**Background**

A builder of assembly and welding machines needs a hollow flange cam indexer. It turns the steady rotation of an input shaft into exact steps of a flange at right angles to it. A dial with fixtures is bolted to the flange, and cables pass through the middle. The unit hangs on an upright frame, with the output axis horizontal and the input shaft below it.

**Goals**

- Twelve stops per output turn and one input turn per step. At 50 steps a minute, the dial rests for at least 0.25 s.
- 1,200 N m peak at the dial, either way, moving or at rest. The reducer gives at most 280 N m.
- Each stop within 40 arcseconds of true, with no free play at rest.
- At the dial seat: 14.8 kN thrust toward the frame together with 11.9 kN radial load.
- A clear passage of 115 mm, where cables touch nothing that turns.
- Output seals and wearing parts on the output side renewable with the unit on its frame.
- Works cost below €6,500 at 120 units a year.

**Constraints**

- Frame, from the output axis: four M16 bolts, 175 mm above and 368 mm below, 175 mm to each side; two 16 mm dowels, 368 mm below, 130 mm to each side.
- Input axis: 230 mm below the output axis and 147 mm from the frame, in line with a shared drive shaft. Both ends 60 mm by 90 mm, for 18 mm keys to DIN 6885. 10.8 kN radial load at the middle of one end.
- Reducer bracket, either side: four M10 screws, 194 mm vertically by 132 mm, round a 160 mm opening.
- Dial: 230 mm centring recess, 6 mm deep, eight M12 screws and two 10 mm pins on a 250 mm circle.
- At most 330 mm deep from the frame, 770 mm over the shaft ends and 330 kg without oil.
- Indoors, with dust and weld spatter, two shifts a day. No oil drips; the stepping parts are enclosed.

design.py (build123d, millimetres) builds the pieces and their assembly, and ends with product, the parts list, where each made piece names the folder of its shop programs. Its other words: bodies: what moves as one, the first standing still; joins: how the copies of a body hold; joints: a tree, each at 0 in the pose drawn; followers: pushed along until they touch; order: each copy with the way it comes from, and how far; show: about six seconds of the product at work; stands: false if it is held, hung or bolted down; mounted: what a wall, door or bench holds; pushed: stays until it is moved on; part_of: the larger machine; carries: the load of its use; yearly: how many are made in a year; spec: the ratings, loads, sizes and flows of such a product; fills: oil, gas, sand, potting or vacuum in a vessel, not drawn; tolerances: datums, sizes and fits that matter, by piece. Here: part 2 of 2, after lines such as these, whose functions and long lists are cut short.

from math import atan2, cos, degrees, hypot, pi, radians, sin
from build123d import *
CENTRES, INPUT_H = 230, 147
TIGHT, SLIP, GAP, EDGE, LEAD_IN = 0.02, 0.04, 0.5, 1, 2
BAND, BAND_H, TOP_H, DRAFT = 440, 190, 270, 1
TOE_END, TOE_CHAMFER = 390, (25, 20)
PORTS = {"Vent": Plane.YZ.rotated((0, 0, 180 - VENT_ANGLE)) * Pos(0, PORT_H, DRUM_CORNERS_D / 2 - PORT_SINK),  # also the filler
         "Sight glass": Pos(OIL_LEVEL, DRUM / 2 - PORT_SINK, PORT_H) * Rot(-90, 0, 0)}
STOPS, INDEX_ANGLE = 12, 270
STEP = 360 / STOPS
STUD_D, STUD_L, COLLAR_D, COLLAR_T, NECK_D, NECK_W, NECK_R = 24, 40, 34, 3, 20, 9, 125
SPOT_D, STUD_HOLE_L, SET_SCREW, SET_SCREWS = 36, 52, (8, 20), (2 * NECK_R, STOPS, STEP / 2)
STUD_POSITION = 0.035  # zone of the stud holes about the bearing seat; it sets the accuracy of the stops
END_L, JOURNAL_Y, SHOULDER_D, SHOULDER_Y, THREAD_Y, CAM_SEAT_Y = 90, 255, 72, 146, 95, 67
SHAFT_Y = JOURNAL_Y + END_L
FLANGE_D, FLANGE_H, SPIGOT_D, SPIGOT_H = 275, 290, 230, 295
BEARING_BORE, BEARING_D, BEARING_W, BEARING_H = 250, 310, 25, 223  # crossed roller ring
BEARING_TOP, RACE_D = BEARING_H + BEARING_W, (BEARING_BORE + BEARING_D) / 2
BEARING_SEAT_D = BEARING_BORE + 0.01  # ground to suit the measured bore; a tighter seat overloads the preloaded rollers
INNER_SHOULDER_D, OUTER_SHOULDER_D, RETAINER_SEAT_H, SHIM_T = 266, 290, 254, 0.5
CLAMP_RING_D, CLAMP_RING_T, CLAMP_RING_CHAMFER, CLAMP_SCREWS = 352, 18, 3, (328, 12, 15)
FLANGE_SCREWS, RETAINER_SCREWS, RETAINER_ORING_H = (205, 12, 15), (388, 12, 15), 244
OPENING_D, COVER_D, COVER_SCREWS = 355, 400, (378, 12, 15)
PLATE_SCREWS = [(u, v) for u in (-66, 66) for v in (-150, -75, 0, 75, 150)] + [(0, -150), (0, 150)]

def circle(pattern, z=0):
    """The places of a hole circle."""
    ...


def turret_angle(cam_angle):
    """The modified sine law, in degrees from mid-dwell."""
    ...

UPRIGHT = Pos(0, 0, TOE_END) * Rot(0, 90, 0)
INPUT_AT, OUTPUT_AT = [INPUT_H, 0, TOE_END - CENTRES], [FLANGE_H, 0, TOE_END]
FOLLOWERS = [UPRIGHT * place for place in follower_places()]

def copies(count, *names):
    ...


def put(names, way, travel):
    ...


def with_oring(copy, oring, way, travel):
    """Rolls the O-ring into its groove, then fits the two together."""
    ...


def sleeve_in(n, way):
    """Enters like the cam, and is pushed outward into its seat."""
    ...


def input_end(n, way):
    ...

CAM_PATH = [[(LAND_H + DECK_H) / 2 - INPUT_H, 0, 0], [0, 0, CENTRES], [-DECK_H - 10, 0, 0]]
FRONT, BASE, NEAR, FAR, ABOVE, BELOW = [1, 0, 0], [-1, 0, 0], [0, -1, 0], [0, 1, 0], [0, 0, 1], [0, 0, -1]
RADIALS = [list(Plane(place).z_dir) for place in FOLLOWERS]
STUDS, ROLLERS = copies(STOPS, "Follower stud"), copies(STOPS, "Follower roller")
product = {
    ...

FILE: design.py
    "bodies": {
        "case": ["Housing-1"],
        "camshaft": copies(1, "Input shaft", "Globoidal cam", "Cam key", "Drive key") + copies(2, "Tab washer", "Lock nut", "Input bearing cone"),
        "turret": copies(1, "Turret", "Output flange", "Output bearing inner ring", "Tube seal", "Turret O-ring", "Nose O-ring", "Dowel")
        + copies(FLANGE_SCREWS[1], "Flange screw") + copies(STOPS, "Follower set screw") + STUDS,
        **{f"roller {k + 1}": [roller] for k, roller in enumerate(ROLLERS)},
    },
    "joins": [
        *[[part, "Turret-1", "press"] for part in STUDS + copies(1, "Dowel", "Output bearing inner ring")],
        *[[part, "Input shaft-1", "press"] for part in copies(2, "Input bearing cone") + ["Drive key-1"]],
        *[[f"Input seal-{n}", f"Preload ring-{n}", "press"] for n in (1, 2)],
        ["Tube seal-1", "Output flange-1", "press"],
        ["Output seal-1", "Bearing retainer-1", "press"],
        ["Centre tube-1", "Base cover-1", "press"],  # shrunk in, with the cover warmed to 100 C
        # Thread-locking compound
        *[[screw, "Bearing retainer-1", "glue"] for screw in copies(CLAMP_SCREWS[1], "Clamp screw")],
        *[[screw, "Turret-1", "glue"] for screw in copies(STOPS, "Follower set screw") + copies(FLANGE_SCREWS[1], "Flange screw")],
        *[[screw, "Housing-1", "glue"] for screw in copies(len(PLATE_SCREWS), "Access screw")],
    ],
    "joints": [
        {"name": "input", "type": "hinge", "on": "case", "moves": "camshaft", "at": INPUT_AT, "axis": FAR},
        {"name": "output", "type": "hinge", "on": "case", "moves": "turret", "at": OUTPUT_AT, "axis": FRONT},
        *[{"name": f"roll {k + 1}", "type": "hinge", "on": "turret", "moves": f"roller {k + 1}", "at": list(place.position), "axis": RADIALS[k]}
          for k, place in enumerate(FOLLOWERS)],
    ],
    "followers": [{"joint": "output", "between": ["Follower roller-1", "Globoidal cam-1"], "pushed": True}],
    "order": [
        {"put": ["Housing-1"]},
        *sleeve_in(1, NEAR),
        *sleeve_in(2, FAR),
        {"put": ["Globoidal cam-1"], "path": CAM_PATH},
        {"group": "shaft", "steps": [{"put": ["Input shaft-1"]}, put(["Cam key-1"], ABOVE, 20)]},
        put(["@shaft"], NEAR, 600),
        *input_end(1, NEAR),
        *input_end(2, FAR),
        {"group": "base", "steps": [{"put": ["Base cover-1"]}, put(["Cover O-ring-1"], FRONT, 30),
                                    *with_oring("Centre tube-1", "Tube O-ring-1", BASE, 310)]},
        put(["@base"], BASE, 310),
        put(copies(COVER_SCREWS[1], "Base screw"), BASE, 40),
        {"group": "turret", "steps": [
            {"put": ["Turret-1"]},
            *[put([stud, roller], way, 50) for stud, roller, way in zip(STUDS, ROLLERS, RADIALS)],
            put(copies(STOPS, "Follower set screw"), BASE, 30),
            put(["Turret O-ring-1", "Nose O-ring-1", "Dowel-1"], FRONT, 30),
            {"group": "bearing", "steps": [
                {"put": ["Bearing retainer-1"]},
                put(["Output bearing inner ring-1", "Output bearing outer ring-1"], BASE, 40),
                put(["Clamp ring-1"], BASE, 20),
                put(copies(CLAMP_SCREWS[1], "Clamp screw") + ["Retainer O-ring-1"], BASE, 50)]},
            put(["@bearing"], FRONT, 70),
            put(["Output seal-1"], FRONT, 30),
            put(["Output flange-1"], FRONT, 50),
            put(copies(FLANGE_SCREWS[1], "Flange screw"), FRONT, 70)]},
        put(["Height shim-1"], FRONT, 60),
        put(["@turret"], FRONT, 200),
        put(copies(RETAINER_SCREWS[1], "Retainer screw") + ["Tube seal-1"], FRONT, 60),
        # The rings now set the bearings' preload, the nuts centre the cam, and the sleeves take up the play; then the tabs are bent
        put(copies(2, "Sleeve set screw", "Ring set screw"), FRONT, 40),
        put(["Gasket-1"], BELOW, 70),
        put(["Access cover-1"], BELOW, 70),
        put(copies(len(PLATE_SCREWS), "Access screw") + ["Drain plug-1"], BELOW, 80),
        *[put([f"{name}-1"], list(Plane(UPRIGHT * place).z_dir), 40) for name, place in PORTS.items()],
        put(["Drive key-1"], ABOVE, 20),
    ],
    "show": [{"move": {"input": angle, "output": -STEP * (angle // 360) - turret_angle(angle % 360)}, "seconds": 1 / 24, "steady": True}
             for angle in range(5, 721, 5)],
    "stands": False,
    "mounted": ["Housing-1"],
    "part_of": "rotary assembly machine",
    "carries": [{"on": ["Output flange-1"], "newtons": 11900}, {"on": ["Output flange-1"], "newtons": 14800, "way": BASE}],
    "tolerances": {"Turret": {"datums": [[INNER_SHOULDER_D / 2 - EDGE, 0, BEARING_H], [BEARING_SEAT_D / 2, 0, BEARING_TOP]],
                              "features": [{"at": at, "d": STUD_D, "size": "H7", "position": STUD_POSITION} for at in circle(SET_SCREWS, INPUT_H)]}},
    "fills": [{"in": "Housing-1", "of": "mineral oil", "litres": 11.6}],
    "spec": {
        "size": [SPIGOT_H, 2 * SHAFT_Y, TOE_END + BAND / 2],
        "grams": 287000,
        "mates": [["Input shaft-1", "keyed shaft 60"], ["Output flange-1", "PCD 250"], ["Housing-1", "G1/2 port"]],
        "work": [{"drive": "input", "by": "motor", "out": "output", "travel": STEP, "newtons": 1200000, "rated": 280000}],  # N mm
        "loads": [{"joint": "input", "newton_metres": 280}, {"joint": "output", "newton_metres": 1200},
                  {"on": "Input shaft-1", "newtons": 10800, "way": BELOW, "at": [INPUT_H, END_L / 2 - SHAFT_Y, INPUT_AT[2]]}],
    },
}
